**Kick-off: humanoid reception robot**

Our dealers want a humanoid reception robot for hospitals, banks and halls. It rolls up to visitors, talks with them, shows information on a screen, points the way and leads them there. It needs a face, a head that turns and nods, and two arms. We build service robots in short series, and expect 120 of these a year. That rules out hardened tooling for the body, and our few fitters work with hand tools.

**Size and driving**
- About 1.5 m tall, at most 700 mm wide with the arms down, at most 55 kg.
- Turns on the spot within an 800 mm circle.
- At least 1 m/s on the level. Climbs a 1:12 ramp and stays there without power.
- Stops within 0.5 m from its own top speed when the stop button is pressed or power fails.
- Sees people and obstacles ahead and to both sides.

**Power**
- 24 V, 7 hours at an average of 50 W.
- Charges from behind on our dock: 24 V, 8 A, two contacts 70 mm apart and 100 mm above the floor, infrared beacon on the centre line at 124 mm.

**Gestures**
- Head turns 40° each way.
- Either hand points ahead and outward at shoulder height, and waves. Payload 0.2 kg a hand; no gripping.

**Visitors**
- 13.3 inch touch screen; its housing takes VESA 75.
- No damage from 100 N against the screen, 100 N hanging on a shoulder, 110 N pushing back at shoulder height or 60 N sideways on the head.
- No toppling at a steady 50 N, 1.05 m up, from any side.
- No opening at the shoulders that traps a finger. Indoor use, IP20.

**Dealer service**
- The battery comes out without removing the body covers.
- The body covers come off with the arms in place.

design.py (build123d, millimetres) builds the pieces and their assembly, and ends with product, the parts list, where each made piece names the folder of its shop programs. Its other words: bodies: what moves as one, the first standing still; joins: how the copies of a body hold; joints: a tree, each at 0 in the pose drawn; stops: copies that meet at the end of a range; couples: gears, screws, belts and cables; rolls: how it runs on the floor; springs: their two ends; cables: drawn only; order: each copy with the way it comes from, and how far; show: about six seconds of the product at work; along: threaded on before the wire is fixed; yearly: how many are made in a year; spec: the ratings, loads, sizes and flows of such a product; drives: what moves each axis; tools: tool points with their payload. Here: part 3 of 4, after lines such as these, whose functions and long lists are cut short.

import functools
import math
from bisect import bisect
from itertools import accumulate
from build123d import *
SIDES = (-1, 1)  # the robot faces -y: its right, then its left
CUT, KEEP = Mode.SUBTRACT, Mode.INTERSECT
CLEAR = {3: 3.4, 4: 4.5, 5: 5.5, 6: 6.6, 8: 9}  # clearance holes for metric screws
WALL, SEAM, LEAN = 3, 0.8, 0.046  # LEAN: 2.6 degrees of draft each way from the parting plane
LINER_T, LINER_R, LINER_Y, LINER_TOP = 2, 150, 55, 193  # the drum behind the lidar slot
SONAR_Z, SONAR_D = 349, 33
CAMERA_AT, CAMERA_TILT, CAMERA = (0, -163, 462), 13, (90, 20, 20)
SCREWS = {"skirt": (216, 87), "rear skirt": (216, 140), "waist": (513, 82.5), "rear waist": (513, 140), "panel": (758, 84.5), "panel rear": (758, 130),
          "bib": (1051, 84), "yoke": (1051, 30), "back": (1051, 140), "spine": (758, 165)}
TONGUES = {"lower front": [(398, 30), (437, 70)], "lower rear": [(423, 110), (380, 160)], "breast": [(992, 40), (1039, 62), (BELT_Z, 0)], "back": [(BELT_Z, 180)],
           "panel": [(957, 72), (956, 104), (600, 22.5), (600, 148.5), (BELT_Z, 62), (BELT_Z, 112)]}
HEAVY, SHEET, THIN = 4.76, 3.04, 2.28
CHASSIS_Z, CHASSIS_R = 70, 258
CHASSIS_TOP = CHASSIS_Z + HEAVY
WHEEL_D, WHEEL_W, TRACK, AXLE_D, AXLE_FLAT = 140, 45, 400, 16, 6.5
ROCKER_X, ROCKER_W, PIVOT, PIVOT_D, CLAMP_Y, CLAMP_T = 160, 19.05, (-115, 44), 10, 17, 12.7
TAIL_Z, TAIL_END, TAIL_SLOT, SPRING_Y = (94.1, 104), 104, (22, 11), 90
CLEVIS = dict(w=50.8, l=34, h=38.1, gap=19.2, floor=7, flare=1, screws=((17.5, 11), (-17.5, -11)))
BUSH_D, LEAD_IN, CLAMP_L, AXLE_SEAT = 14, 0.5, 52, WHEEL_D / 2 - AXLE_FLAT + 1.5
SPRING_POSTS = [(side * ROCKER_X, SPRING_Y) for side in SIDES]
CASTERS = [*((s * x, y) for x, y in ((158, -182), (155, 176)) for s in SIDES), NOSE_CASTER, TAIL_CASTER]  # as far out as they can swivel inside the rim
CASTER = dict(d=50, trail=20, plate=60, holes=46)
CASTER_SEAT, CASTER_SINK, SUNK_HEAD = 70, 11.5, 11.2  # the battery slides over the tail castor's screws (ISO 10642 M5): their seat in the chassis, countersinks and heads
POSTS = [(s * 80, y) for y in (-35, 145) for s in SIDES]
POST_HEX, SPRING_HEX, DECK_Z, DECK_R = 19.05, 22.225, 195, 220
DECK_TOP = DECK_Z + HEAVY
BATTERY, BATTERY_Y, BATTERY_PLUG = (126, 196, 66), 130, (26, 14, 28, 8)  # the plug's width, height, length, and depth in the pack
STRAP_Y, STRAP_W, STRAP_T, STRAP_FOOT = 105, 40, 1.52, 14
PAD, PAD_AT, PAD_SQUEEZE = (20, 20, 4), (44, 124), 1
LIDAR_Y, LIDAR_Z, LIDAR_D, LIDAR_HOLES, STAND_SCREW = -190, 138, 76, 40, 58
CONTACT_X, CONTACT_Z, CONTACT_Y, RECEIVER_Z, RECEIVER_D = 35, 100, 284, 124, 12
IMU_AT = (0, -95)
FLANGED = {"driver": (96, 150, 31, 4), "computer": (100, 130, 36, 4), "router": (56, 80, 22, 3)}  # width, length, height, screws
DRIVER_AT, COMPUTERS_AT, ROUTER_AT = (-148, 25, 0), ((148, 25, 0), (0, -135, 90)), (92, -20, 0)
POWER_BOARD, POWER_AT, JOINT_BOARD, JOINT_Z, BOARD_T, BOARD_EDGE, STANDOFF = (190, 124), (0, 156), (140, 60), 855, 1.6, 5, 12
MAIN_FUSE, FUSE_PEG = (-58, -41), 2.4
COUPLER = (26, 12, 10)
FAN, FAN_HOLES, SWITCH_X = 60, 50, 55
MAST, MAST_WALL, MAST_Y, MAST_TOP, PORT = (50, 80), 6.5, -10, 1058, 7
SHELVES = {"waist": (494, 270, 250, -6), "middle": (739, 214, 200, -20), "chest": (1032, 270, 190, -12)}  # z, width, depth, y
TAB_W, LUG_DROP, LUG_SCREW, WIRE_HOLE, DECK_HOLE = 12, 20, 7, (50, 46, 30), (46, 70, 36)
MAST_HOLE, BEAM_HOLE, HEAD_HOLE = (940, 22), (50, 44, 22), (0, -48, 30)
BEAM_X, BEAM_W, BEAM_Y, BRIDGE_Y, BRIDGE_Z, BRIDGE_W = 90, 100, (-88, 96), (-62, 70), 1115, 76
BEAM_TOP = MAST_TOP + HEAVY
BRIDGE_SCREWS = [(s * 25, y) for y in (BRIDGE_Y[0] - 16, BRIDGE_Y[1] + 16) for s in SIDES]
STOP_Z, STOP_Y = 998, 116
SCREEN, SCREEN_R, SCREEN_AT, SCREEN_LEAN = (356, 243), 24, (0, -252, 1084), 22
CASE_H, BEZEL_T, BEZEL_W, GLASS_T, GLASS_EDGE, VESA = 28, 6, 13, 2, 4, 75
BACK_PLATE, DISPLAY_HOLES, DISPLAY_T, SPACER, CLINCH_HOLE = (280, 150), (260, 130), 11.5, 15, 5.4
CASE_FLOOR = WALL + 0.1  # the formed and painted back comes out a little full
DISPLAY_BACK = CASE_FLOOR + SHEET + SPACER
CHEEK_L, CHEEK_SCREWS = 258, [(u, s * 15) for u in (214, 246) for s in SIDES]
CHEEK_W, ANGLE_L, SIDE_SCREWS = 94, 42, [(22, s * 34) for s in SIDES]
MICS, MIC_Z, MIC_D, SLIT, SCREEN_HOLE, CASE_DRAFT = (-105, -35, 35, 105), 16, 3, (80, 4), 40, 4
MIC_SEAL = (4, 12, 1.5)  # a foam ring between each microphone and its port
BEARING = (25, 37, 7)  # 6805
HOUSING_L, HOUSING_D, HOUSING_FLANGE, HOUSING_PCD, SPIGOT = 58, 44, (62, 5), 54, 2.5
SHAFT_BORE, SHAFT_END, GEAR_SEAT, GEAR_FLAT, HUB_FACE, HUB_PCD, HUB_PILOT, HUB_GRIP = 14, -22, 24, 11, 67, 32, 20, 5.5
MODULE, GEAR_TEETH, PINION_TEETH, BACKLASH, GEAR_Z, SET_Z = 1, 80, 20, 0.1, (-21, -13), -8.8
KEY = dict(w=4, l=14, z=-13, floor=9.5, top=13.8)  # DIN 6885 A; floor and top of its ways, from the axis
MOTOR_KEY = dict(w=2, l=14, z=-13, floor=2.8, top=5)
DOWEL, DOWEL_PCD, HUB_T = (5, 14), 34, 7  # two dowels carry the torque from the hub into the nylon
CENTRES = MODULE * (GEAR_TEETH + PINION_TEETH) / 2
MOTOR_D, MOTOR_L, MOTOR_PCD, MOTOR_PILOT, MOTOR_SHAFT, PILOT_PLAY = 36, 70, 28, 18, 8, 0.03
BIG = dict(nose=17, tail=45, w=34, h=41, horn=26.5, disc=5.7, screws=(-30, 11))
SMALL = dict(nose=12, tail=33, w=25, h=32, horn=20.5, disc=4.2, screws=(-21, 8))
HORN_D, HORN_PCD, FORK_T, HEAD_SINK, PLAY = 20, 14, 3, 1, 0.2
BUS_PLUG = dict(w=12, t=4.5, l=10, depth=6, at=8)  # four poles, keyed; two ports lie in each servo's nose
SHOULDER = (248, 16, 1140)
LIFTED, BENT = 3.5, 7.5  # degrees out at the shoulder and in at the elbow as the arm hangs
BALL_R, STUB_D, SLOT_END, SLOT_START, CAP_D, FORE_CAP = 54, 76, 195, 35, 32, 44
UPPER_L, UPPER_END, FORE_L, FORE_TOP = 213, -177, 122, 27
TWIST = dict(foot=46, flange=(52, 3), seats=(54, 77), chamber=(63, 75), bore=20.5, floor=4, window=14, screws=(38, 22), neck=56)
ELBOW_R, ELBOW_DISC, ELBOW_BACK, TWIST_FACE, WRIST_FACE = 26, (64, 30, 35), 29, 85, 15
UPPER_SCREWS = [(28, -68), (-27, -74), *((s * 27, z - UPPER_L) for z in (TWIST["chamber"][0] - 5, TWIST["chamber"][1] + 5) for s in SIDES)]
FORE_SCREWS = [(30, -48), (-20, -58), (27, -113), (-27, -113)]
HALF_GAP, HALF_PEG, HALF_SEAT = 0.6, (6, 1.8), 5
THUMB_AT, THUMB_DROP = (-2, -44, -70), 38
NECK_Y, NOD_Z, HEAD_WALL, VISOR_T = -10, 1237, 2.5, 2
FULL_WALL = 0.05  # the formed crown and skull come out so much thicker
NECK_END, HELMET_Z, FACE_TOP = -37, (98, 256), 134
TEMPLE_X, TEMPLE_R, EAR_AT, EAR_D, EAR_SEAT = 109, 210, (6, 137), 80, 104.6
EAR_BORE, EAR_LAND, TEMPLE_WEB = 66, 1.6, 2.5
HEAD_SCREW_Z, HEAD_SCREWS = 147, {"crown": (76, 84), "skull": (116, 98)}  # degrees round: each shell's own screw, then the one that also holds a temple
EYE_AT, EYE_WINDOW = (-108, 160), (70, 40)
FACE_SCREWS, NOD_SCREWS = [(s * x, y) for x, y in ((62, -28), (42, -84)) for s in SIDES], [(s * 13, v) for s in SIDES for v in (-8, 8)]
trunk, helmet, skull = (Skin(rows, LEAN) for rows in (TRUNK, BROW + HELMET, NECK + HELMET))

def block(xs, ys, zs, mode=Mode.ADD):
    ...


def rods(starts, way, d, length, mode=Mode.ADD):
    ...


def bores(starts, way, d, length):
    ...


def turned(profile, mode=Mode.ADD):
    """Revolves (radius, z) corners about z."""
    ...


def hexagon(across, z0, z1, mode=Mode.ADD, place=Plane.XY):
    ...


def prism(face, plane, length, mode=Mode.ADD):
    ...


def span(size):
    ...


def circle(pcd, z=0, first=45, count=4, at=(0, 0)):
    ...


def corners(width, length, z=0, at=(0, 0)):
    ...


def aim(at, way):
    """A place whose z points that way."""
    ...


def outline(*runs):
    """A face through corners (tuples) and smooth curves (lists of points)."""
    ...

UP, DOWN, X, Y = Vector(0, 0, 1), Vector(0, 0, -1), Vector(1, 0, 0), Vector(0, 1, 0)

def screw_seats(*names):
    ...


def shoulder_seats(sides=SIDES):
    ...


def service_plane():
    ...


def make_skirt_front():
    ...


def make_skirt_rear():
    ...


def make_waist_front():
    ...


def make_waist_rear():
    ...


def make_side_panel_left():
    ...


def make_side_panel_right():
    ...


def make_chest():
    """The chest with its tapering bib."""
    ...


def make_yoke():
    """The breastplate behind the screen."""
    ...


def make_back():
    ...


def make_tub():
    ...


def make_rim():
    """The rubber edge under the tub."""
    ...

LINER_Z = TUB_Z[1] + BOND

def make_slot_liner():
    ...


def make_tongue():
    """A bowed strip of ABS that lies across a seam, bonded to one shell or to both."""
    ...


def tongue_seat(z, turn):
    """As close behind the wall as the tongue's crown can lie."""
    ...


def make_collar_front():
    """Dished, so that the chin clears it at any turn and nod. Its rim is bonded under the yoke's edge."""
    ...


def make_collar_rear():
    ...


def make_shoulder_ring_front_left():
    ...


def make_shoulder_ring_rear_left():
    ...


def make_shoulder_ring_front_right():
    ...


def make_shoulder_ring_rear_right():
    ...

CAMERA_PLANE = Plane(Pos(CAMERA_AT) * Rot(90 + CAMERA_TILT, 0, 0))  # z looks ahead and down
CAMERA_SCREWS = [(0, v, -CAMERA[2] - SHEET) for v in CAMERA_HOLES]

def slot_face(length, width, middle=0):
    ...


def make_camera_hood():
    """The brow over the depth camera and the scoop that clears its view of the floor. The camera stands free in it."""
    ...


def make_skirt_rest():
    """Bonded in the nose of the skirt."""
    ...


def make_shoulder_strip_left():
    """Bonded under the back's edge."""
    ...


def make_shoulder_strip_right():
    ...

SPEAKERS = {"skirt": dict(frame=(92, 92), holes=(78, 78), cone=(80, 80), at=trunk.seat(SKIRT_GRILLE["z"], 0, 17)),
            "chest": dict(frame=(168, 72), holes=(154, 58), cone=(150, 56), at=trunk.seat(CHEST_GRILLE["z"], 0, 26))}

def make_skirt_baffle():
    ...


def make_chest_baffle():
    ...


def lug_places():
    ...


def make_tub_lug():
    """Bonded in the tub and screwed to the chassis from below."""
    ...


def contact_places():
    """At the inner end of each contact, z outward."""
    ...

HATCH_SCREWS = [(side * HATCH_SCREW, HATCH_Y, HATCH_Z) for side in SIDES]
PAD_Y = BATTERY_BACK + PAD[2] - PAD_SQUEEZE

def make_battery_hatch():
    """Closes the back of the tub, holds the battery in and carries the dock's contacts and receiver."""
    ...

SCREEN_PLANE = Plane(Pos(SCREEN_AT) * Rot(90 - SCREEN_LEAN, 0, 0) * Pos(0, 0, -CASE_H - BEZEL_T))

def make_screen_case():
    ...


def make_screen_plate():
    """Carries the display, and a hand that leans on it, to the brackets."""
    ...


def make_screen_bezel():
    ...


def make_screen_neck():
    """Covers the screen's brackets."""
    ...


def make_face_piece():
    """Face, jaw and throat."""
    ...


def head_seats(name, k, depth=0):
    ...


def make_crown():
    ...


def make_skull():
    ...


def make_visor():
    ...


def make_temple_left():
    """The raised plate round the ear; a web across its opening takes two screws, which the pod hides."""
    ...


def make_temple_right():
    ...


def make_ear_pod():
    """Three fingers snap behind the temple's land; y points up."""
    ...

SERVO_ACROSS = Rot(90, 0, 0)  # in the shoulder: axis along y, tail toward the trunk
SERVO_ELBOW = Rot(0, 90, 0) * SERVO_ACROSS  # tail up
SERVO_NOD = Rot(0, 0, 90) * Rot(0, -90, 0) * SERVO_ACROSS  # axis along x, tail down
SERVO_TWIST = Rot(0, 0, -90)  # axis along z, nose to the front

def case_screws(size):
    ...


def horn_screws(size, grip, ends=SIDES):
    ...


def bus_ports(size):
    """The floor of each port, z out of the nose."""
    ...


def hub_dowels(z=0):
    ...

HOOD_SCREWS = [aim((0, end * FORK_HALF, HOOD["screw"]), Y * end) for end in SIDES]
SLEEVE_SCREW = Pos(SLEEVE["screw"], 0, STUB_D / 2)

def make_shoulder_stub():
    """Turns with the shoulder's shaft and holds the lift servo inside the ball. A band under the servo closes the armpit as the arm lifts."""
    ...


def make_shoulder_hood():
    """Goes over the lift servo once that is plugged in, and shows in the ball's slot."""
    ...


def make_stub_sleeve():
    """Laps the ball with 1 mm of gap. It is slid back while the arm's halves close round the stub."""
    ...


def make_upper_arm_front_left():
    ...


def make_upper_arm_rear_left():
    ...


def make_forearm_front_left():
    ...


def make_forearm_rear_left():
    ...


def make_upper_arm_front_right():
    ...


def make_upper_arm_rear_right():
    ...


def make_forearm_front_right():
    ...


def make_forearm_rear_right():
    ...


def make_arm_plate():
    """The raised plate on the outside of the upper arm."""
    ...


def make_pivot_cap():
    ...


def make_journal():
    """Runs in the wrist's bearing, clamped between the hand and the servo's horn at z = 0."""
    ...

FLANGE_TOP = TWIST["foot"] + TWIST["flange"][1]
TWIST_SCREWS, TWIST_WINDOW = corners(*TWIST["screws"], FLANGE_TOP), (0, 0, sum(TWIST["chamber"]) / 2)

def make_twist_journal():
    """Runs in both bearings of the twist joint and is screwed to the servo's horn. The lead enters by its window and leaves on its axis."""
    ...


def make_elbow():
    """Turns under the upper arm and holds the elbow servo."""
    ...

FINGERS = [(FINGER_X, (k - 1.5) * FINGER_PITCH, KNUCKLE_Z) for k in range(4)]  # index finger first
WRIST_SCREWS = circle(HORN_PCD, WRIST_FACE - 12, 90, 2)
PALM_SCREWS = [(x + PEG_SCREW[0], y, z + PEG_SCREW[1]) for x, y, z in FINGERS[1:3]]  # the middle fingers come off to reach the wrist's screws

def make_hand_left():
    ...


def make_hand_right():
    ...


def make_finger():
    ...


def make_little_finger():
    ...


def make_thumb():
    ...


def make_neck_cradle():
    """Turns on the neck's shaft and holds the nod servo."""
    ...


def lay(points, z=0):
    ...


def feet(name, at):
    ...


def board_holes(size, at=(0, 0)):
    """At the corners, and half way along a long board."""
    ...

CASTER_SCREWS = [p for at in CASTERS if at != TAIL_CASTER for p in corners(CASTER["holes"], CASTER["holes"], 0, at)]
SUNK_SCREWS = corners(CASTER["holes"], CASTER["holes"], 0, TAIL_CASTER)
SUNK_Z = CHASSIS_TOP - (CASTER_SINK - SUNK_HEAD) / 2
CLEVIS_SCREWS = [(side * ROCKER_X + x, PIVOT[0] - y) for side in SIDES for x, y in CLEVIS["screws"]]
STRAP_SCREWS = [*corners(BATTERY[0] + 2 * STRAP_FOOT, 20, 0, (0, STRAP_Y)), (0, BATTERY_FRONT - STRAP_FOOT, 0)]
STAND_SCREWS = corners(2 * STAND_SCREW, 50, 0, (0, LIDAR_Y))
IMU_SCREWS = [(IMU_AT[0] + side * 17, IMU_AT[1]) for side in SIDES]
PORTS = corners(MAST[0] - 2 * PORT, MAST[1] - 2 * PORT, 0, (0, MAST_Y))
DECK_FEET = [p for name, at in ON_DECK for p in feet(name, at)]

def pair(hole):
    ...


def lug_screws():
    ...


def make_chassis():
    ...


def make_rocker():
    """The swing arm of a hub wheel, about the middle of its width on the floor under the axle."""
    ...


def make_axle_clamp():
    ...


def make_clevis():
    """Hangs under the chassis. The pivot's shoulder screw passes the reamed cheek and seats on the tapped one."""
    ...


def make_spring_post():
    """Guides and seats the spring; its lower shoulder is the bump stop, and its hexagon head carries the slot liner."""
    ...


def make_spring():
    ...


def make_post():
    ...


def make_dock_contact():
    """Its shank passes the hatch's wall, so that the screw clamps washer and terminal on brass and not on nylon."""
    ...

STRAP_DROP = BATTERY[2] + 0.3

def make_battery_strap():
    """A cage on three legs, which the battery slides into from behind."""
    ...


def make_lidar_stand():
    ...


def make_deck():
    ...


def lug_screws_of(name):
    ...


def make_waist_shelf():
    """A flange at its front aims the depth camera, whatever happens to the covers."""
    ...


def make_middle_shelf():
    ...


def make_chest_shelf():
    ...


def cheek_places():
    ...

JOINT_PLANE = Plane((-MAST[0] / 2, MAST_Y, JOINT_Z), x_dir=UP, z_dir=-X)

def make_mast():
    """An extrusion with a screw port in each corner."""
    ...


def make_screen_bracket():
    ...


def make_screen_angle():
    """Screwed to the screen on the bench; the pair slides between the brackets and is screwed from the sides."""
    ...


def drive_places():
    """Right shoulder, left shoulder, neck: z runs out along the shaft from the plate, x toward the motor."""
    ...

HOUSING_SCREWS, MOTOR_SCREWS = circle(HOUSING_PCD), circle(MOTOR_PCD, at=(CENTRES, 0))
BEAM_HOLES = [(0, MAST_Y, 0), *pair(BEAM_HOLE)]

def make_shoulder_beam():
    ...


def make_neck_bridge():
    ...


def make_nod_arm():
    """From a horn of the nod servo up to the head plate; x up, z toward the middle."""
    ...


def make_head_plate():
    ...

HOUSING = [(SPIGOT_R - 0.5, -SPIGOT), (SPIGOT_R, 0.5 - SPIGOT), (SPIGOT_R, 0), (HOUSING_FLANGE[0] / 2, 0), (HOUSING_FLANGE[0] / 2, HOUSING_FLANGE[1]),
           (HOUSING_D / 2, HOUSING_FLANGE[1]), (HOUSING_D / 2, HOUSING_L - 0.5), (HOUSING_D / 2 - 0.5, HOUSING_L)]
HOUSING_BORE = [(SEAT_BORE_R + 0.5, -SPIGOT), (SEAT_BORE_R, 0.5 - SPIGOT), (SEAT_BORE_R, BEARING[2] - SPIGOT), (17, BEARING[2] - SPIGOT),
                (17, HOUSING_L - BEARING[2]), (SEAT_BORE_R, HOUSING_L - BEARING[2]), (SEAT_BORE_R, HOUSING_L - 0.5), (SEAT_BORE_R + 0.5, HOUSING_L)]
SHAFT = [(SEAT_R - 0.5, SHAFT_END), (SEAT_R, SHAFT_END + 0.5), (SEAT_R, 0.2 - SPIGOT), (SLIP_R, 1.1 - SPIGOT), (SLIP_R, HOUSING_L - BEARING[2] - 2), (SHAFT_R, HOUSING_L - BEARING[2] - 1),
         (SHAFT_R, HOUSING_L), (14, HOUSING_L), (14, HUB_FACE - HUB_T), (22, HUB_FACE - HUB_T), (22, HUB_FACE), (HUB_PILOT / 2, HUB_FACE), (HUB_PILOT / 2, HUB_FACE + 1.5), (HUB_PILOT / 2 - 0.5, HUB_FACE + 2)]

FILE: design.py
GEAR = [(MODULE * (GEAR_TEETH / 2 + 1), GEAR_Z[0]), (MODULE * (GEAR_TEETH / 2 + 1), GEAR_Z[1]), (18, GEAR_Z[1]), (18, -4.5), (15, -4.5), (15, -SPIGOT)]
PINION = [(MODULE * (PINION_TEETH / 2 + 1), GEAR_Z[0]), (MODULE * (PINION_TEETH / 2 + 1), GEAR_Z[1]), (8.5, GEAR_Z[1]), (8.5, -4.5)]


def make_bearing_housing():
    with BuildPart() as piece:
        turned([*HOUSING, *HOUSING_BORE[::-1]])
        bores(HOUSING_SCREWS, UP, CLEAR[4], HOUSING_FLANGE[1])
    return piece.part


def key_outline(key, play=0):
    """In the plane of the keyseat's floor."""
    with BuildSketch() as sketch:
        SlotOverall(key["l"] - play, key["w"] - play)
    return sketch.face()


def key_plane(key):
    return Plane((key["floor"], 0, key["z"]), x_dir=UP, z_dir=X)


def make_hollow_shaft():
    with BuildPart() as piece:
        turned([*SHAFT, (SHAFT_BORE / 2, SHAFT[-1][1]), (SHAFT_BORE / 2, SHAFT_END)])
        bores(circle(HUB_PCD, HUB_FACE), DOWN, 4, HUB_T)
        bores(hub_dowels(HUB_FACE), DOWN, DOWEL[0] - 0.02, HUB_T)
        block(span(20), (GEAR_FLAT, 20), (SET_Z - 4, SET_Z + 4), CUT)
        prism(key_outline(KEY), key_plane(KEY), KEY["w"], CUT)
    return piece.part


def spur(teeth, profile, bore, key):
    """A blank with involute teeth, 20 degrees, a keyway, and a set screw that keeps it from sliding."""
    pitch = MODULE * teeth / 2
    base, root, tip = pitch * math.cos(math.radians(20)), pitch - 1.25 * MODULE, pitch + MODULE
    involute = lambda r: math.tan(math.acos(min(base / r, 1))) - math.acos(min(base / r, 1))
    half = lambda r: (math.pi * MODULE / 2 - BACKLASH) / (2 * pitch) + involute(pitch) - involute(r)
    radii = [root, (root + pitch) / 2, pitch, (pitch + tip) / 2, tip]
    edges = []
    for k in range(teeth):
        at = lambda r, side, n=k: Vector(r, 0, GEAR_Z[0]).rotate(Axis.Z, math.degrees(2 * math.pi * n / teeth + side * half(r)))
        edges += [Edge.make_spline([at(r, -1) for r in radii]), Edge.make_line(at(tip, -1), at(tip, 1)),
                  Edge.make_spline([at(r, 1) for r in radii[::-1]]), Edge.make_line(at(root, 1), at(root, -1, k + 1))]
    with BuildPart() as piece:
        extrude(Face(Wire(edges)), amount=GEAR_Z[1] - GEAR_Z[0], dir=UP)
        turned([(0, GEAR_Z[1]), *profile[2:], (0, profile[-1][1])])
        bores([(0, 0, GEAR_Z[0])], UP, bore, 30)
        block((0, key["top"]), span(key["w"]), (GEAR_Z[0], 0), CUT)
        bores([(0, 0, SET_Z)], Y, 4, 20)
    return piece.part


def make_gear():
    return spur(GEAR_TEETH, GEAR, GEAR_SEAT, KEY)


def make_pinion():
    return spur(PINION_TEETH, PINION, MOTOR_SHAFT, MOTOR_KEY)


def bare_board(size, *pegs):
    with BuildPart() as piece:
        block(span(size[0]), span(size[1]), (0, BOARD_T))
        bores(board_holes(size), UP, 3.2, BOARD_T)
        for peg in pegs:
            bores([peg], UP, FUSE_PEG, BOARD_T)
    return piece.part


def make_power_board():
    return bare_board(POWER_BOARD, MAIN_FUSE)


def make_joint_board():
    return bare_board(JOINT_BOARD)



@functools.cache
def screw(name):
    standard, size = name.split()
    d, length = (float(v) for v in size.lstrip("M").split("x"))
    r = d / 2
    with BuildPart() as piece:
        shank = [(0, -length), (0.78 * r, -length), (r, 0.12 * d - length)]
        if standard == "ISO4762":
            head = {3: 5.5, 4: 7, 5: 8.5, 6: 10, 8: 13}[d] / 2
            turned([*shank, (r, 0), (head, 0), (head, 0.9 * d), (0.9 * head, d), (0, d)])
            hexagon({3: 2.5, 4: 3, 5: 4, 6: 5, 8: 6}[d], 0.45 * d, d, CUT)
        elif standard == "ISO7380":
            turned([*shank, (r, 0), (0.95 * d, 0), (0.95 * d, 0.08 * d), (0.8 * d, 0.3 * d), (0.4 * d, 0.55 * d), (0, 0.55 * d)])
            hexagon({3: 2, 4: 2.5, 5: 3}[d], 0.2 * d, d, CUT)
        elif standard == "ISO7380-2":
            turned([*shank, (r, 0), (1.175 * d, 0), (1.175 * d, 0.2 * d), (0.85 * d, 0.2 * d), (0.4 * d, 0.55 * d), (0, 0.55 * d)])
            hexagon(2.5, 0.2 * d, d, CUT)
        elif standard == "ISO10642":
            turned([*shank, (r, r - SUNK_HEAD / 2), (SUNK_HEAD / 2, 0), (0, 0)])
            hexagon(3, -2.2, 0, CUT)
        elif standard == "ISO4026":
            turned([*shank, (r, 0), (0, 0)])
            hexagon(2, -2, 0, CUT)
        else:
            turned([(0, -length), (0.3, -length), (r, 0.8 * d - length), (r, 0), (2.75, 0), (2.75, 1.4), (1.8, 2.4), (0, 2.4)])
            block(span(2.8), span(0.7), (1.1, 3), CUT)
            block(span(0.7), span(2.8), (1.1, 3), CUT)
    return piece.part


@functools.cache
def ring(inside, outside, length):
    with BuildPart() as piece:
        rods([(0, 0, 0)], UP, outside, length)
        if inside:
            bores([(0, 0, 0)], UP, inside, length)
    return piece.part


def make_lock_nut():
    with BuildPart() as piece:
        hexagon(8, 0, 4.7)
        turned([(0, 4.7), (3.75, 4.7), (3.2, 6.2), (0, 6.2)])
        bores([(0, 0, 0)], UP, 5, 6.2)
    return piece.part


def make_clinch_nut():
    with BuildPart() as piece:
        turned([(2, -0.9), (CLINCH_HOLE / 2, -0.9), (CLINCH_HOLE / 2, 0), (3.95, 0), (3.95, 2), (2, 2)])
    return piece.part


def parallel_key(key):
    with BuildPart() as piece:
        prism(key_outline(key, 0.02), Plane.XY, key["w"])
    return piece.part


def chamfered(inside, outside, length):
    """A bush or a dowel pin."""
    with BuildPart() as piece:
        add(ring(inside, outside, length))
        chamfer([e for e in piece.edges().filter_by(GeomType.CIRCLE) if e.radius > outside / 2 - 0.1], LEAD_IN)
    return piece.part


PIN_L, PIN_THREAD = 35, 13


def make_rocker_pin():
    """ISO 7379; its shoulder is f9, and runs with 0.05 of play in the bush as pressed."""
    r = PIVOT_D / 2 - 0.02
    with BuildPart() as piece:
        turned([(0, -PIN_L - PIN_THREAD), (3.2, -PIN_L - PIN_THREAD), (4, 0.8 - PIN_L - PIN_THREAD), (4, -PIN_L), (r - 0.2, -PIN_L), (r, 0.2 - PIN_L), (r, 0), (8, 0), (8, 6.4), (7.4, 7), (0, 7)])
        hexagon(5, 3, 7, CUT)
    return piece.part


def keyed_plug(width, thick, length, play=0):
    """One corner is cut off, so that it goes in one way only."""
    x, y = width / 2 - play, thick / 2 - play
    with BuildPart() as piece:
        prism(outline((-x, -y), (x, -y), (x, y - 1.5), (x - 1.5, y), (-x, y)), Plane.XY, length)
    return piece.part


def make_coupler():
    with BuildPart() as piece:
        block(span(COUPLER[0]), span(COUPLER[1]), (0, COUPLER[2]))
        block(span(0.6), span(COUPLER[1]), (2, COUPLER[2]), CUT)
        block(span(0.6), span(COUPLER[1] - 2), (2, COUPLER[2] - 1))
    return piece.part


TERMINAL = dict(washer=1.2, t=0.8, wave=0.5, reach=17)


def make_ring_terminal():
    with BuildPart() as piece:
        rods([(0, 0, 0)], UP, 10, TERMINAL["t"])
        block((0, TERMINAL["reach"]), span(5), (0, TERMINAL["t"]))
        rods([(9, 0, 2.6)], X, 5, TERMINAL["reach"] - 9)
        bores([(0, 0, 0)], UP, 5.3, TERMINAL["t"])
    return piece.part


def make_battery_pad():
    """At its free thickness; the hatch squeezes it by a quarter."""
    with BuildPart() as piece:
        block(span(PAD[0]), span(PAD[1]), (0, PAD[2]))
    return piece.part


@functools.cache
def grommet(hole, panel):
    """It is pushed in from above, tapered lip first."""
    r = hole / 2
    with BuildPart() as piece:
        turned([(r - 2, -3), (r - 0.5, -3), (r + 1.2, 0), (r, 0), (r, panel), (r + 2.5, panel), (r + 1.5, panel + 2), (r - 2, panel + 2), (r - 3, panel + 1), (r - 3, -2)])
    return piece.part


def make_inner_ring():
    return ring(BEARING[0], 28.8, BEARING[2])


def make_outer_ring():
    r, width = BEARING[1] / 2, BEARING[2]
    with BuildPart() as piece:
        turned([(14.43, 0.3), (16.6, 0.3), (16.6, 0), (r, 0), (r, width), (16.6, width), (16.6, width - 0.3), (14.43, width - 0.3)])
    return piece.part


BRAKE_R = 36


def make_hub_axle():
    """With the stator and the brake's housing; z runs outward from the middle of the wheel."""
    with BuildPart() as piece:
        turned([(0, -54), (AXLE_D / 2, -54), (AXLE_D / 2, -28), (BRAKE_R - 2, -28), (BRAKE_R, -26), (BRAKE_R, -14), (45, -14), (45, 10), (0, 10)])
        block((AXLE_FLAT, 10), span(20), (-54, -28), CUT)
    return piece.part


def make_hub_wheel():
    r, half = WHEEL_D / 2, WHEEL_W / 2
    with BuildPart() as piece:
        rods([(0, 0, -half)], UP, WHEEL_D, WHEEL_W)
        fillet(piece.edges().filter_by(GeomType.CIRCLE), 12)
        turned([(0, -half), (BRAKE_R + 0.05, -half), (BRAKE_R + 0.05, -14.1), (45.5, -14.1), (45.5, 10.1), (0, 10.1)], CUT)
        for side in SIDES:
            turned([(r - 20, side * half), (r - 20, side * (half - 1.5)), (r - 18, side * (half - 1.5)), (r - 18, side * half)], CUT)
    return piece.part


def make_caster_plate():
    with BuildPart() as piece:
        with BuildSketch(Plane.XY.offset(CHASSIS_Z - 3)):
            RectangleRounded(CASTER["plate"], CASTER["plate"], 6)
            with Locations(corners(CASTER["holes"], CASTER["holes"])):
                Circle(CLEAR[5] / 2, mode=CUT)
        extrude(amount=3)
        turned([(0, 53), (8, 53), (8, 55), (5, 55), (5, 61), (20, 61), (20, CHASSIS_Z - 3), (0, CHASSIS_Z - 3)])
    return piece.part


def make_caster_fork():
    trail, r = CASTER["trail"], CASTER["d"] / 2
    with BuildPart() as piece:
        rods([(0, 0, 55.1)], UP, 40, 5.8)
        for x in (-14, 11.5):
            prism(outline((-13, 56), (trail - 8, r - 6), (trail + 7, r - 6), (trail + 7, r + 12), (13, 56)), Plane.YZ.offset(x), 2.5)
        rods([(-14, trail, r)], X, 8, 28)
        bores([(0, 0, 55)], UP, 10.1, 6)
    return piece.part


def make_caster_wheel():
    with BuildPart() as piece:
        rods([(-11.3, 0, 0)], X, CASTER["d"], 22.6)
        fillet(piece.edges().filter_by(GeomType.CIRCLE), 6)
        bores([(-12, 0, 0)], X, 8.1, 24)
    return piece.part


def make_gearmotor():
    pilot = (MOTOR_PILOT - PILOT_PLAY) / 2
    with BuildPart() as piece:
        turned([(0, 12), (MOTOR_SHAFT / 2 + 0.03, 12), (MOTOR_SHAFT / 2 + 0.03, -2), (pilot, -2), (pilot, 0), (MOTOR_D / 2, 0), (MOTOR_D / 2, 28), (MOTOR_D / 2 - 0.5, 28),
                (MOTOR_D / 2 - 0.5, MOTOR_L - 12), (MOTOR_D / 2 - 2, MOTOR_L - 12), (MOTOR_D / 2 - 2, MOTOR_L), (0, MOTOR_L)])
        bores(circle(MOTOR_PCD), UP, 3, 7)
    return piece.part


def make_gearmotor_shaft():
    with BuildPart() as piece:
        rods([(0, 0, GEAR_Z[0])], UP, MOTOR_SHAFT - 0.02, 11.9 - GEAR_Z[0])
        prism(key_outline(MOTOR_KEY), key_plane(MOTOR_KEY), MOTOR_KEY["w"], CUT)
    return piece.part


def bus_plug(play=0):
    return keyed_plug(BUS_PLUG["w"], BUS_PLUG["t"], BUS_PLUG["l"], play)


def servo_case(size):
    u, v = size["screws"]
    with BuildPart() as piece:
        block((-size["tail"], size["nose"]), span(size["w"]), span(size["h"]))
        fillet(piece.edges().filter_by(Axis.Z), 2)
        bores([(0, 0, -size["h"])], UP, 8.06, 2 * size["h"])
        for end in SIDES:
            bores([(u, side * v, end * size["h"] / 2) for side in SIDES], DOWN * end, 3, 6.5)
        add([place * bus_plug(0.01) for place in bus_ports(size)], mode=CUT)
    return piece.part


def servo_output(size):
    """The driven horn, and the idle horn at the other end."""
    with BuildPart() as piece:
        rods([(0, 0, -size["horn"])], UP, 8, 2 * size["horn"])
        for end in SIDES:
            rods([(0, 0, end * size["horn"])], DOWN * end, HORN_D, size["disc"])
            bores(circle(HORN_PCD, end * size["horn"]), DOWN * end, 3, size["disc"])
    return piece.part


def flanged_box(name):
    width, length, height, thread = FLANGED[name]
    with BuildPart() as piece:
        block(span(width), span(length), (0, 3))
        block(span(width), span(length - 26), (3, height))
        with Locations((0, 0, height)), GridLocations(8, 0, int(width / 8) - 2, 1):  # cooling grooves
            Box(4, length, 6, mode=CUT)
        bores(feet(name, (0, 0, 0)), UP, CLEAR[thread], 3)
    return piece.part


BATTERY_PORT = Location(Plane((0, BATTERY[1] / 2 - BATTERY_PLUG[3], BATTERY[2] / 2), x_dir=X, z_dir=Y))


def make_battery():
    with BuildPart() as piece:
        block(span(BATTERY[0]), span(BATTERY[1]), (0, BATTERY[2]))
        fillet(piece.edges().filter_by(Axis.Z), 8)
        fillet(piece.edges().group_by(Axis.Z)[-1], 4)
        add(BATTERY_PORT * keyed_plug(*BATTERY_PLUG[:3], 0.01), mode=CUT)
    return piece.part


def make_lidar():
    with BuildPart() as piece:
        turned([(0, 0), (LIDAR_D / 2, 0), (LIDAR_D / 2, 22), (33, 24), (31, 43), (28, 45), (0, 45)])
        bores(corners(LIDAR_HOLES, LIDAR_HOLES), UP, 3, 9)
    return piece.part


def make_inertial_sensor():
    with BuildPart() as piece:
        block(span(44), span(30), (0, 3))
        block(span(24), span(30), (3, 14))
        bores([(x - IMU_AT[0], 0, 0) for x, _ in IMU_SCREWS], UP, CLEAR[4], 3)
    return piece.part


def make_fan():
    with BuildPart() as piece:
        with BuildSketch():
            RectangleRounded(FAN, FAN, 4)
            Circle(FAN / 2 - 2, mode=CUT)
            Circle(12)
            with PolarLocations(20, 7):
                Rectangle(18, 2.5, rotation=18)
            with Locations(corners(FAN_HOLES, FAN_HOLES)):
                Circle(2, mode=CUT)
        extrude(amount=-15)
    return piece.part


def panel_unit(thread, head, behind):
    """A switch or socket for a round hole: (radius, z) corners of its head, and its length behind the panel's face."""
    with BuildPart() as piece:
        turned([(0, -behind), (thread / 2 - 1, -behind), (thread / 2 - 1, -14), (thread / 2, -14), (thread / 2, 0), *head])
    return piece.part


def panel_nut(thread):
    with BuildPart() as piece:
        hexagon(thread + 5, -4, 0)
        bores([(0, 0, 0)], DOWN, thread, 4)
    return piece.part


def standoff(thread, across, length, stud, depth):
    with BuildPart() as piece:
        hexagon(across, 0, length)
        rods([(0, 0, 0)], DOWN, thread, stud)
        bores([(0, 0, length)], DOWN, thread, depth)
    return piece.part


def speaker(name):
    size = SPEAKERS[name]
    (width, height), (cone_w, cone_h) = size["frame"], size["cone"]
    with BuildPart() as piece:
        with BuildSketch():
            RectangleRounded(width, height, 6)
            with Locations(corners(*size["holes"])):
                Circle(1.6, mode=CUT)
        extrude(amount=-2)
        for z, w, h in ((-2, cone_w - 6, cone_h - 6), (-18, 38, 36)):
            with BuildSketch(Plane.XY.offset(z)):
                Ellipse(w / 2, h / 2)
        loft()
        rods([(0, 0, -18)], DOWN, 44, 14)
    return piece.part


def make_sonar():
    with BuildPart() as piece:
        rods([(0, 22, 0)], -Y, SONAR_D, 40)
        split(bisect_by=Plane((0, 0, 0), z_dir=SONAR_SEAT.z_dir), keep=Keep.BOTTOM)
    return piece.part


SONAR_SEAT = trunk.seat(SONAR_Z, 0)


def make_depth_camera():
    length, width, depth = CAMERA
    with BuildPart() as piece:
        prism(slot_face(length, width), Plane.XY.offset(-depth), depth + 0.5)
        bores([(x, y, -depth) for x, y, _ in CAMERA_SCREWS], UP, 3, 7)
        bores([(0, y, 0.2) for y in (-30, -5, 30)], UP, 9, 1)
    return piece.part


def make_face_camera():
    with BuildPart() as piece:
        block(span(32), span(32), (0, 10))
        rods([(0, 0, 10)], UP, 16, 20)
        bores(corners(22, 22), UP, 3, 8)
    return piece.part


def make_display():
    with BuildPart() as piece:
        with BuildSketch():
            RectangleRounded(SCREEN[0] - 2 * GLASS_EDGE - 0.6, SCREEN[1] - 2 * GLASS_EDGE - 0.6, SCREEN_R - GLASS_EDGE)
        extrude(amount=GLASS_T)
        block(span(308), span(188), (-DISPLAY_T, 0))
        bores(corners(*DISPLAY_HOLES, -DISPLAY_T), UP, 4, 7)
    return piece.part


def make_microphone_strip():
    """z runs from its face into the case."""
    with BuildPart() as piece:
        block(span(MICS[-1] - MICS[0] + 16), span(13), (0, 8))
        bores([(x, 0, 0) for x in MICS], UP, 2, 2)
    return piece.part


# Places

HEAD = Pos(0, NECK_Y, NOD_Z)
DRIVES = drive_places()


def arm(side, link, handed=False):
    """The frame of an arm's link. Pieces that serve both arms are turned half round on the right."""
    ball = Pos(side * SHOULDER[0], *SHOULDER[1:])
    upper = ball * Rot(0, -side * LIFTED, 0)
    elbow = upper * Pos(0, 0, -UPPER_L)
    fore = elbow * Rot(0, side * BENT, 0)
    frame = dict(ball=ball, upper=upper, elbow=elbow, fore=fore, hand=fore * Pos(0, 0, -FORE_L))[link]
    return frame if handed or side > 0 else frame * Rot(0, 0, 180)


def on_arms(link, *places):
    return [arm(side, link) * place for side in SIDES for place in places or [Location()]]


def on_drives(*places):
    return [drive * place for drive in DRIVES for place in places or [Location()]]


def on_hands(spots, turn=Location()):
    return [arm(side, "hand", True) * Pos(side * x, y, z) * turn * Rot(0, 0, 90 - 90 * side) for side in SIDES for x, y, z in spots]


def from_above(points, z):
    return [Pos(p) for p in lay(points, z)]


def from_below(points, z):
    return [Pos(p) * Rot(180, 0, 0) for p in lay(points, z)]


def half_screws(link, screws):
    return [arm(side, link, True) * aim((side * x, HALF_SEAT, z), Y) for side in SIDES for x, z in screws]


def caps(link, surface, notch):
    return on_arms(link, *(Location(Plane((0, end * (surface - 3), 0), x_dir=notch, z_dir=Y * end)) for end in SIDES))


def each(piece, places):
    return [place * piece for place in places]


WHEELS = [Location(Plane((side * TRACK / 2, 0, WHEEL_D / 2), x_dir=DOWN, z_dir=X * side)) for side in SIDES]
ROCKERS = [Pos(side * ROCKER_X, 0, 0) for side in SIDES]
PINION_AT = Pos(CENTRES, 0, 0) * Rot(0, 0, 180 / PINION_TEETH)
CLEVISES = [Pos(side * ROCKER_X, PIVOT[0], CHASSIS_Z) * Rot(0, 0, 90 + 90 * side) * Rot(180, 0, 0) for side in SIDES]
PACK = Pos(0, BATTERY_Y, CHASSIS_TOP)
TERMINALS = [Location(Plane((side * CONTACT_X, CONTACT_Y - TERMINAL["washer"], CONTACT_Z), x_dir=X * side, z_dir=-Y)) for side in SIDES]
TWIST_SERVOS = [arm(side, "elbow", True) * Pos(0, 0, TWIST_FACE + SMALL["horn"]) * SERVO_TWIST for side in SIDES]
WRIST_SERVO = Pos(0, 0, WRIST_FACE + SMALL["horn"])
JOURNALS = on_arms("hand", Pos(0, 0, WRIST_FACE) * Rot(0, 0, 45))
BEARINGS = [*on_drives(Pos(0, 0, -SPIGOT), Pos(0, 0, HOUSING_L - BEARING[2])), *on_arms("elbow", *(Pos(0, 0, z) for z in TWIST["seats"])), *(at * Pos(0, 0, -1 - BEARING[2]) for at in JOURNALS)]
BIG_SERVOS = [*on_arms("ball", SERVO_ACROSS), HEAD * SERVO_NOD]
BIG_OUTPUTS = [*on_arms("upper", SERVO_ACROSS), HEAD * SERVO_NOD]
SMALL_SERVOS = [*TWIST_SERVOS, *on_arms("elbow", SERVO_ELBOW), *on_arms("hand", WRIST_SERVO)]
SMALL_OUTPUTS = [*TWIST_SERVOS, *on_arms("fore", SERVO_ELBOW), *on_arms("hand", WRIST_SERVO * Rot(0, 0, 45))]
# Lift and nod servos take one plug, twist and elbow servos two, wrist servos one.
BUS_PLUGS = [*(at * bus_ports(BIG)[1] for at in BIG_SERVOS), *(at * p for at in SMALL_SERVOS[:4] for p in bus_ports(SMALL)), *(at * bus_ports(SMALL)[1] for at in SMALL_SERVOS[4:])]
SERVICE = service_plane().location
STOP = aim((0, STOP_Y, STOP_Z), Y)
EYE = HEAD * Pos(0, *EYE_AT) * Rot(90, 0, 0)
BOARD_SPOTS = [*from_above(board_holes(POWER_BOARD, POWER_AT), DECK_TOP), *(JOINT_PLANE.location * Pos(p) for p in board_holes(JOINT_BOARD))]
DECK_UNITS = [Pos(x, y, DECK_TOP) * Rot(0, 0, angle) for x, y, angle in (DRIVER_AT, *COMPUTERS_AT)]
ROUTER_Z = SHELVES["waist"][0] + SHEET
PANE = SCREEN_PLANE.location
GLASS_Z = DISPLAY_BACK + DISPLAY_T
TONGUE_SEATS = [(name, side, tongue_seat(z, side * turn)) for name, spots in TONGUES.items() for z, turn in spots for side in (SIDES if turn % 180 else SIDES[1:])]
ANGLES = [at * Pos(0, 0, -SHEET) for at in cheek_places()]
MIC_WALL = WALL + (CASE_H - MIC_Z) * math.tan(math.radians(CASE_DRAFT)) - SCREEN[1] / 2
MIC_SEAT = PANE * Pos(0, MIC_WALL, MIC_Z + CASE_FLOOR - WALL) * Rot(CASE_DRAFT - 90, 0, 0)
COUPLERS = [ANGLES[1] * Pos(26, 0, 0) * Rot(180, 0, 0), Location(Plane((-14, MAST_Y - MAST[1] / 2, 900), x_dir=UP, z_dir=-Y))]

if __name__ == "__main__":
    assembly = Compound(children=[
        Pos(0, 0, CHASSIS_Z) * make_chassis(),  # Chassis-1
        *each(make_caster_plate(), from_above(CASTERS, 0)),  # Caster plate
        *each(make_caster_fork(), from_above(CASTERS, 0)),  # Caster fork
        *each(make_caster_wheel(), [Pos(x, y + CASTER["trail"], CASTER["d"] / 2) for x, y in CASTERS]),  # Caster wheel
        *each(screw("ISO7380 M5x16"), from_below(CASTER_SCREWS, CHASSIS_Z - 3)),  # Caster screw
        *each(screw("ISO10642 M5x16"), from_above(SUNK_SCREWS, SUNK_Z)),  # Tail caster screw
        *each(make_lock_nut(), [*from_above(CASTER_SCREWS, CHASSIS_TOP), *from_below(SUNK_SCREWS, CHASSIS_Z - 3)]),  # Caster nut
        *each(make_rocker(), ROCKERS),  # Rocker
        *each(chamfered(PIVOT_D + 0.01, BUSH_D + 0.04, ROCKER_W), [at * aim((-ROCKER_W / 2, *PIVOT), X) for at in ROCKERS]),  # Rocker bush
        *each(make_clevis(), CLEVISES),  # Clevis
        *each(make_rocker_pin(), [at * aim((CLEVIS["gap"] / 2 - PIN_L, 0, CHASSIS_Z - PIVOT[1]), -X) for at in CLEVISES]),  # Rocker pin
        *each(screw("ISO4762 M6x16"), [*from_above(CLEVIS_SCREWS, CHASSIS_TOP), *from_below(SPRING_POSTS, CHASSIS_Z)]),  # Chassis screw
        *each(make_hub_axle(), WHEELS),  # Hub axle
        *each(make_hub_wheel(), WHEELS),  # Hub wheel
        *each(make_axle_clamp(), [at * Pos(0, 0, WHEEL_D / 2 - AXLE_FLAT - CLAMP_T) for at in ROCKERS]),  # Axle clamp
        *each(screw("ISO4762 M6x25"), from_below([(s * ROCKER_X, t * CLAMP_Y) for s in SIDES for t in SIDES], WHEEL_D / 2 - AXLE_FLAT - CLAMP_T)),  # Clamp screw
        *each(make_spring(), from_above(SPRING_POSTS, TAIL_Z[1])),  # Spring
        *each(make_spring_post(), from_above(SPRING_POSTS, CHASSIS_TOP)),  # Spring post
        PACK * make_battery(),  # Battery-1
        PACK * BATTERY_PORT * keyed_plug(*BATTERY_PLUG[:3]),  # Battery plug-1
        make_battery_hatch(),  # Battery hatch-1
        *each(make_battery_pad(), [Location(Plane((side * PAD_AT[0], PAD_Y, PAD_AT[1]), x_dir=X, z_dir=-Y)) for side in SIDES]),  # Battery pad
        *each(screw("ISO4762 M4x10"), [aim(Vector(p) + Y * 4, Y) for p in HATCH_SCREWS]),  # Hatch screw
        Pos(0, STRAP_Y, CHASSIS_TOP + STRAP_DROP) * make_battery_strap(),  # Battery strap-1
        *each(screw("ISO7380 M4x6"), from_above(STRAP_SCREWS, CHASSIS_TOP + STRAP_T)),  # Strap screw
        Pos(*IMU_AT, CHASSIS_TOP) * make_inertial_sensor(),  # Inertial sensor-1
        Pos(0, LIDAR_Y, LIDAR_Z - THIN) * make_lidar_stand(),  # Lidar stand-1
        Pos(0, LIDAR_Y, LIDAR_Z) * make_lidar(),  # Lidar-1
        *each(screw("ISO7380 M3x10"), from_below(corners(LIDAR_HOLES, LIDAR_HOLES, 0, (0, LIDAR_Y)), LIDAR_Z - THIN)),  # Lidar screw
        *each(screw("ISO4762 M4x8"), [*from_above(IMU_SCREWS, CHASSIS_TOP + 3), *from_above(STAND_SCREWS, CHASSIS_TOP + THIN)]),  # Sensor screw
        *each(make_post(), from_above(POSTS, CHASSIS_TOP)),  # Post
        *each(screw("ISO4762 M8x20"), [*from_below(POSTS, CHASSIS_Z), *from_above(POSTS, DECK_TOP)]),  # Post screw
        make_tub(),  # Tub-1
        make_rim(),  # Rim-1
        *each(make_tub_lug(), lug_places()),  # Tub lug
        *each(screw("ISO4762 M4x12"), from_below(lug_screws(), CHASSIS_Z - 6)),  # Lug screw
        *each(make_dock_contact(), contact_places()),  # Dock contact
        *each(ring(5.3, 15, TERMINAL["washer"]), [at * Pos(0, 0, -TERMINAL["washer"]) for at in TERMINALS]),  # Contact washer
        *each(make_ring_terminal(), TERMINALS),  # Ring terminal
        *each(ring(5.3, 10, TERMINAL["wave"]), [at * Pos(0, 0, TERMINAL["t"]) for at in TERMINALS]),  # Wave washer
        *each(screw("ISO4762 M5x10"), [at * Pos(0, 0, TERMINAL["t"] + TERMINAL["wave"]) for at in TERMINALS]),  # Contact screw
        aim((0, CONTACT_Y - 2, RECEIVER_Z), Y) * ring(0, RECEIVER_D, 14),  # Dock receiver-1
        make_slot_liner(),  # Slot liner-1
        *each(screw("ISO7380 M4x8"), from_above(SPRING_POSTS, LINER_Z + LINER_T)),  # Liner screw
        Pos(0, 0, DECK_Z) * make_deck(),  # Deck-1
        *each(grommet(DECK_HOLE[2], HEAVY), from_above(pair(DECK_HOLE), DECK_Z)),  # Deck grommet
        Pos(0, 0, DECK_TOP) * make_mast(),  # Mast-1
        aim((MAST_WALL - MAST[0] / 2, MAST_Y, MAST_HOLE[0]), -X) * grommet(MAST_HOLE[1], MAST_WALL),  # Mast grommet-1
        *each(screw("ISO4762 M6x20"), [*from_below(PORTS, DECK_Z), *from_above(PORTS, BEAM_TOP)]),  # Mast screw
        DECK_UNITS[0] * flanged_box("driver"),  # Wheel driver-1
        *each(flanged_box("computer"), DECK_UNITS[1:]),  # Computer

        Pos(*ROUTER_AT[:2], ROUTER_Z) * flanged_box("router"),  # Router-1
        *each(screw("ISO4762 M4x8"), from_above(DECK_FEET, DECK_TOP + 3)),  # Unit screw
        *each(screw("ISO7380 M3x8"), from_above(feet("router", ROUTER_AT), ROUTER_Z + 3)),  # Router screw
        *each(standoff(3, 5.5, STANDOFF, 5, 6), BOARD_SPOTS),  # Standoff
        Pos(*POWER_AT, DECK_TOP + STANDOFF) * make_power_board(),  # Power board-1
        JOINT_PLANE.offset(STANDOFF) * make_joint_board(),  # Joint board-1
        *each(screw("ISO7380 M3x6"), [at * Pos(0, 0, STANDOFF + BOARD_T) for at in BOARD_SPOTS]),  # Board screw
        SERVICE * Pos(0, 0, -HEAVY) * make_fan(),  # Fan-1
        *each(screw("ISO7380 M4x16"), [SERVICE * Pos(p) for p in corners(FAN_HOLES, FAN_HOLES)]),  # Fan screw
        SERVICE * Pos(0, -SWITCH_X, 0) * panel_unit(16, [(9.5, 0), (9.5, 7), (6.5, 7), (6.5, 9), (0, 9)], 36),  # Power switch-1
        SERVICE * Pos(0, SWITCH_X, 0) * panel_unit(16, [(9.5, 0), (9.5, 2), (8, 2), (8, 9), (6.5, 9), (6.5, 1), (0, 1)], 20),  # Charging socket-1
        *each(panel_nut(16), [SERVICE * Pos(0, side * SWITCH_X, -HEAVY) for side in SIDES]),  # Panel nut
        Pos(0, 0, SHELVES["waist"][0]) * make_waist_shelf(),  # Waist shelf-1
        Pos(0, 0, SHELVES["middle"][0]) * make_middle_shelf(),  # Middle shelf-1
        Pos(0, 0, SHELVES["chest"][0]) * make_chest_shelf(),  # Chest shelf-1
        *each(grommet(WIRE_HOLE[2], SHEET), [*(at for z, *_ in SHELVES.values() for at in from_above(pair(WIRE_HOLE), z)), HEAD * Pos(*HEAD_HOLE[:2], FACE_TOP)]),  # Shelf grommet
        *each(screw("ISO4762 M5x10"), [aim((x, y + SHEET, z), Y) for name in SHELVES for x, y, z in lug_screws_of(name)]),  # Shelf screw
        STOP * panel_unit(22, [(14.5, 0), (14.5, 10), (10, 10), (10, 16), (20, 16), (20, 22), (15, 27), (8, 29), (0, 29)], 42),  # Stop button-1
        STOP * Pos(0, 0, -SHEET) * panel_nut(22),  # Stop nut-1
        *each(make_screen_bracket(), cheek_places()),  # Screen bracket
        *each(make_screen_angle(), ANGLES),  # Screen angle
        *each(make_clinch_nut(), [*(PANE * at for at in from_below(corners(VESA, VESA), -SHEET)), *(at * p for at in ANGLES for p in from_below(SIDE_SCREWS, 0))]),  # Bracket nut
        *each(screw("ISO4762 M4x10"), [at * p for at in cheek_places() for p in from_above(SIDE_SCREWS, SHEET)]),  # Side screw
        *each(make_coupler(), COUPLERS),  # Lead coupler
        *each(screw("ISO4762 M5x10"), [at * Pos(u, v, SHEET) for at in cheek_places() for u, v in CHEEK_SCREWS]),  # Bracket screw
        Pos(0, 0, MAST_TOP) * make_shoulder_beam(),  # Shoulder beam-1
        *each(grommet(BEAM_HOLE[2], HEAVY), from_above(BEAM_HOLES, MAST_TOP)),  # Beam grommet
        Pos(0, 0, BRIDGE_Z - HEAVY) * make_neck_bridge(),  # Neck bridge-1
        *each(screw("ISO4762 M4x10"), from_above(BRIDGE_SCREWS, BEAM_TOP + HEAVY)),  # Bridge screw
        *each(make_bearing_housing(), DRIVES),  # Bearing housing
        *each(screw("ISO4762 M4x10"), on_drives(*from_above(HOUSING_SCREWS, HOUSING_FLANGE[1]))),  # Housing screw
        *each(make_inner_ring(), BEARINGS),  # Inner ring
        *each(make_outer_ring(), BEARINGS),  # Outer ring
        *each(make_hollow_shaft(), DRIVES),  # Hollow shaft
        *each(parallel_key(KEY), on_drives(key_plane(KEY).location)),  # Key
        *each(chamfered(0, *DOWEL), on_drives(*from_above(hub_dowels(), HUB_FACE - HUB_T))),  # Hub dowel
        *each(make_gear(), DRIVES),  # Gear
        *each(screw("ISO4026 M4x6"), on_drives(aim((0, GEAR_FLAT + 6, SET_Z), Y))),  # Gear screw
        *each(make_gearmotor(), on_drives(Pos(CENTRES, 0, 0))),  # Gearmotor
        *each(make_gearmotor_shaft(), on_drives(PINION_AT)),  # Gearmotor shaft
        *each(screw("ISO7380 M3x10"), on_drives(*from_below(MOTOR_SCREWS, -HEAVY))),  # Motor screw
        *each(make_pinion(), on_drives(PINION_AT)),  # Pinion
        *each(parallel_key(MOTOR_KEY), on_drives(PINION_AT * key_plane(MOTOR_KEY).location)),  # Motor key
        *each(screw("ISO4026 M4x5"), on_drives(PINION_AT * aim((0, MOTOR_SHAFT / 2 + 5, SET_Z), Y))),  # Pinion screw
        *each(make_shoulder_stub(), on_arms("ball")),  # Shoulder stub
        *each(make_shoulder_hood(), on_arms("ball")),  # Shoulder hood
        *each(make_stub_sleeve(), on_arms("ball")),  # Stub sleeve
        *each(screw("TAPPING 2.9x9.5"), on_arms("ball", *HOOD_SCREWS, SLEEVE_SCREW)),  # Stub screw
        HEAD * make_neck_cradle(),  # Neck cradle-1
        *each(screw("ISO7380-2 M4x12"), on_drives(*from_above(circle(HUB_PCD), HUB_FACE + HUB_GRIP))),  # Hub screw
        *each(servo_case(BIG), BIG_SERVOS),  # Large servo
        *each(servo_output(BIG), BIG_OUTPUTS),  # Large horn
        *each(servo_case(SMALL), SMALL_SERVOS),  # Small servo
        *each(servo_output(SMALL), SMALL_OUTPUTS),  # Small horn
        *each(bus_plug(), BUS_PLUGS),  # Servo plug
        *each(screw("ISO7380 M3x8"), [at * p for size, ats in ((BIG, BIG_SERVOS), (SMALL, SMALL_SERVOS[2:4])) for at in ats for p in case_screws(size)]),  # Servo screw
        *each(screw("ISO7380 M3x8"), [at * p for size, ats in ((BIG, BIG_OUTPUTS[:2]), (SMALL, SMALL_OUTPUTS[2:4])) for at in ats for p in horn_screws(size, 4)]),  # Horn screw
        *each(make_journal(), JOURNALS),  # Journal
        *each(screw("ISO7380 M3x16"), on_arms("hand", *from_below(WRIST_SCREWS, WRIST_FACE - 12))),  # Journal screw
        *each(make_twist_journal(), on_arms("elbow")),  # Twist journal
        *each(screw("ISO7380 M3x8"), on_arms("elbow", *from_below(circle(HORN_PCD), TWIST_FACE - TWIST["floor"]))),  # Twist screw
        *each(screw("TAPPING 2.9x13"), on_arms("elbow", *from_above(TWIST_SCREWS, FLANGE_TOP))),  # Elbow screw
        arm(-1, "upper", True) * make_upper_arm_front_right(),  # Upper arm front right-1
        arm(-1, "upper", True) * make_upper_arm_rear_right(),  # Upper arm rear right-1
        arm(1, "upper") * make_upper_arm_front_left(),  # Upper arm front left-1
        arm(1, "upper") * make_upper_arm_rear_left(),  # Upper arm rear left-1
        *each(screw("TAPPING 2.9x13"), half_screws("upper", UPPER_SCREWS)),  # Upper arm screw
        *each(make_arm_plate(), on_arms("upper")),  # Arm plate
        *each(make_elbow(), on_arms("elbow")),  # Elbow
        arm(-1, "fore", True) * make_forearm_front_right(),  # Forearm front right-1
        arm(-1, "fore", True) * make_forearm_rear_right(),  # Forearm rear right-1
        arm(1, "fore") * make_forearm_front_left(),  # Forearm front left-1
        arm(1, "fore") * make_forearm_rear_left(),  # Forearm rear left-1
        *each(screw("TAPPING 2.9x13"), half_screws("fore", FORE_SCREWS)),  # Forearm screw
        *each(make_pivot_cap(), [*caps("upper", BALL_R, UP), *caps("fore", FORE_CAP, X)]),  # Pivot cap
        arm(-1, "hand", True) * make_hand_right(),  # Hand right-1
        arm(1, "hand") * make_hand_left(),  # Hand left-1
        *each(make_finger(), on_hands(FINGERS[:3])),  # Finger
        *each(screw("TAPPING 2.9x13"), [at * aim((0, 0, 0), -X) for at in on_hands(PALM_SCREWS)]),  # Finger screw
        *each(make_little_finger(), on_hands(FINGERS[3:])),  # Little finger
        *each(make_thumb(), on_hands([THUMB_AT], Rot(THUMB_DROP - 90, 0, 0))),  # Thumb
        *each(make_nod_arm(), [HEAD * Location(Plane((side * (BIG["horn"] + SHEET), 0, 0), x_dir=UP, z_dir=X * -side)) for side in SIDES]),  # Nod arm
        *each(screw("ISO7380 M3x8"), [BIG_OUTPUTS[2] * p for p in horn_screws(BIG, SHEET)]),  # Nod screw
        HEAD * Pos(0, 0, FACE_TOP) * make_head_plate(),  # Head plate-1
        *each(screw("ISO7380 M3x8"), [HEAD * p for p in from_above(NOD_SCREWS, FACE_TOP + SHEET)]),  # Plate screw
        EYE * make_face_camera(),  # Face camera-1
        *each(screw("ISO7380 M3x10"), [EYE * p for p in from_below(corners(22, 22), -SHEET)]),  # Camera screw
        HEAD * make_face_piece(),  # Face-1
        *each(screw("TAPPING 2.9x9.5"), [HEAD * p for p in from_above(FACE_SCREWS, FACE_TOP + SHEET)]),  # Face screw
        HEAD * make_crown(),  # Crown-1
        HEAD * make_skull(),  # Skull-1
        HEAD * make_visor(),  # Visor-1
        HEAD * make_temple_right(),  # Temple right-1
        HEAD * make_temple_left(),  # Temple left-1
        *each(screw("ISO7380 M3x10"), [HEAD * seat.offset(TEMPLE_WEB).location for name in HEAD_SCREWS for seat in head_seats(name, 1)]),  # Temple screw
        *each(make_ear_pod(), [HEAD * Location(Plane((side * EAR_SEAT, *EAR_AT), x_dir=Y * side, z_dir=X * side)) for side in SIDES]),  # Ear pod
        make_skirt_front(),  # Skirt front-1
        make_skirt_rear(),  # Skirt rear-1
        make_waist_front(),  # Waist front-1
        make_waist_rear(),  # Waist rear-1
        make_side_panel_right(),  # Side panel right-1
        make_side_panel_left(),  # Side panel left-1
        make_chest(),  # Chest-1
        make_yoke(),  # Yoke-1
        make_back(),  # Back-1
        *each(make_tongue(), [seat.location for *_, seat in TONGUE_SEATS]),  # Tongue
        *each(screw("ISO7380 M3x8"), [seat.location for seat in screw_seats(*SCREWS)]),  # Shell screw
        *each(screw("ISO7380 M3x8"), [HEAD * seat.offset(FULL_WALL).location for name in HEAD_SCREWS for seat in head_seats(name, 0)]),  # Head screw
        make_shoulder_strip_right(),  # Shoulder strip right-1
        make_shoulder_strip_left(),  # Shoulder strip left-1
        *each(screw("TAPPING 2.9x9.5"), [seat.location for seat in shoulder_seats()]),  # Shoulder screw
        make_skirt_rest(),  # Skirt rest-1
        make_collar_front(),  # Collar front-1
        make_collar_rear(),  # Collar rear-1
        make_shoulder_ring_front_right(),  # Shoulder ring front right-1
        make_shoulder_ring_front_left(),  # Shoulder ring front left-1
        make_shoulder_ring_rear_right(),  # Shoulder ring rear right-1
        make_shoulder_ring_rear_left(),  # Shoulder ring rear left-1
        make_camera_hood(),  # Camera hood-1
        CAMERA_PLANE * make_depth_camera(),  # Depth camera-1
        *each(screw("ISO7380 M3x8"), [CAMERA_PLANE.location * aim(p, DOWN) for p in CAMERA_SCREWS]),  # Depth screw
        Pos(SONAR_SEAT.origin) * make_sonar(),  # Sonar-1
        make_skirt_baffle(),  # Skirt baffle-1
        make_chest_baffle(),  # Chest baffle-1
        SPEAKERS["skirt"]["at"] * speaker("skirt"),  # Skirt speaker-1
        SPEAKERS["chest"]["at"] * speaker("chest"),  # Chest speaker-1
        *each(screw("TAPPING 2.9x9.5"), [size["at"].location * p for size in SPEAKERS.values() for p in from_below(corners(*size["holes"]), -2)]),  # Speaker screw
        make_screen_neck(),  # Screen neck-1
        SCREEN_PLANE.offset(CASE_FLOOR - WALL) * make_screen_case(),  # Screen case-1
        SCREEN_PLANE.offset(CASE_FLOOR) * make_screen_plate(),  # Screen plate-1
        *each(screw("ISO7380 M4x12"), [PANE * at for at in from_above(corners(VESA, VESA), CASE_FLOOR + SHEET)]),  # Screen screw
        *each(ring(*MIC_SEAL), [MIC_SEAT * Pos(x, 0, 0) for x in MICS]),  # Microphone seal
        MIC_SEAT * Pos(0, 0, MIC_SEAL[2]) * make_microphone_strip(),  # Microphone strip-1
        SCREEN_PLANE.offset(GLASS_Z + GLASS_T - BEZEL_T - 0.1) * make_screen_bezel(),  # Screen bezel-1
        SCREEN_PLANE.offset(GLASS_Z) * make_display(),  # Display-1
        *each(standoff(4, 7, SPACER, 6, 8), [PANE * at for at in from_below(corners(*DISPLAY_HOLES), DISPLAY_BACK)]),  # Display spacer
        *each(screw("ISO7380 M4x12"), [PANE * at for at in from_below(corners(*DISPLAY_HOLES), 0)]),  # Display screw
    ])


# The product

NAMED = dict(zip(SIDES, ("right", "left")))
WHITE, SILVER, BLACK, GRAPHITE = "#f2f2f0 paint", "#a9aaac paint", "black plastic", "#303234 paint"
STEEL, ALLOY, BENDING_ALLOY = "mild steel S235", "aluminium 6061-T6", "aluminium 5052-H32"


def n(name, first=1, count=1):
    return [f"{name}-{k}" for k in range(first, first + count)]


def part(name, k, count=1, skip=0):
    """The k-th set of count copies, from 0."""
    return n(name, skip + 1 + k * count, count)


def made(material, finish, *names):
    return {name: {"folder": name.lower().replace(" ", "_"), "material": material, "finish": finish} for name in names}


def handed(*names):
    return [f"{name} {word}" for name in names for word in NAMED.values()]


def unit(name, grams, finish, material="plastic", threads=()):
    return {"bought": name, "grams": grams, "finish": finish, "material": material, **({"threads": list(threads)} if threads else {})}


def tapped(starts, way, d, depth, pitch=None, male=False):
    return [{"male": male, "d": d, "pitch": pitch or {3: 0.5, 4: 0.7, 8: 1.25}[d], "from": list(p), "to": list(Vector(p) + way * depth)} for p in starts]


def servo(name, size, grams):
    u, v = size["screws"]
    case = [t for end in SIDES for t in tapped([(u, side * v, end * size["h"] / 2) for side in SIDES], DOWN * end, 3, 6.5)]
    horn = [t for end in SIDES for t in tapped(circle(HORN_PCD, end * size["horn"]), DOWN * end, 3, size["disc"])]
    return unit(name, grams - 12, BLACK, "aluminium", case), unit(name, 12, "aluminium", "aluminium", horn)


# Both brakes stop 49 kg from 1.2 m/s in 0.4 m, and hold 86 N against the 40 N of a 1:12 ramp.
HUB_MOTOR = "5.5 inch hub motor 24 V 100 W, 3 N m, with spring-applied 3 N m brake 24 V 6 W, Hall sensors, 1024-line encoder and tyre"
GEARMOTOR = "36 mm planetary gear motor 24 V 25 W, 27:1, 1.6 N m, with keyed shaft, multi-turn absolute encoder and current-limiting bus driver"
CASTER_UNIT = "swivel castor 50 mm, polyurethane, 40 kg"
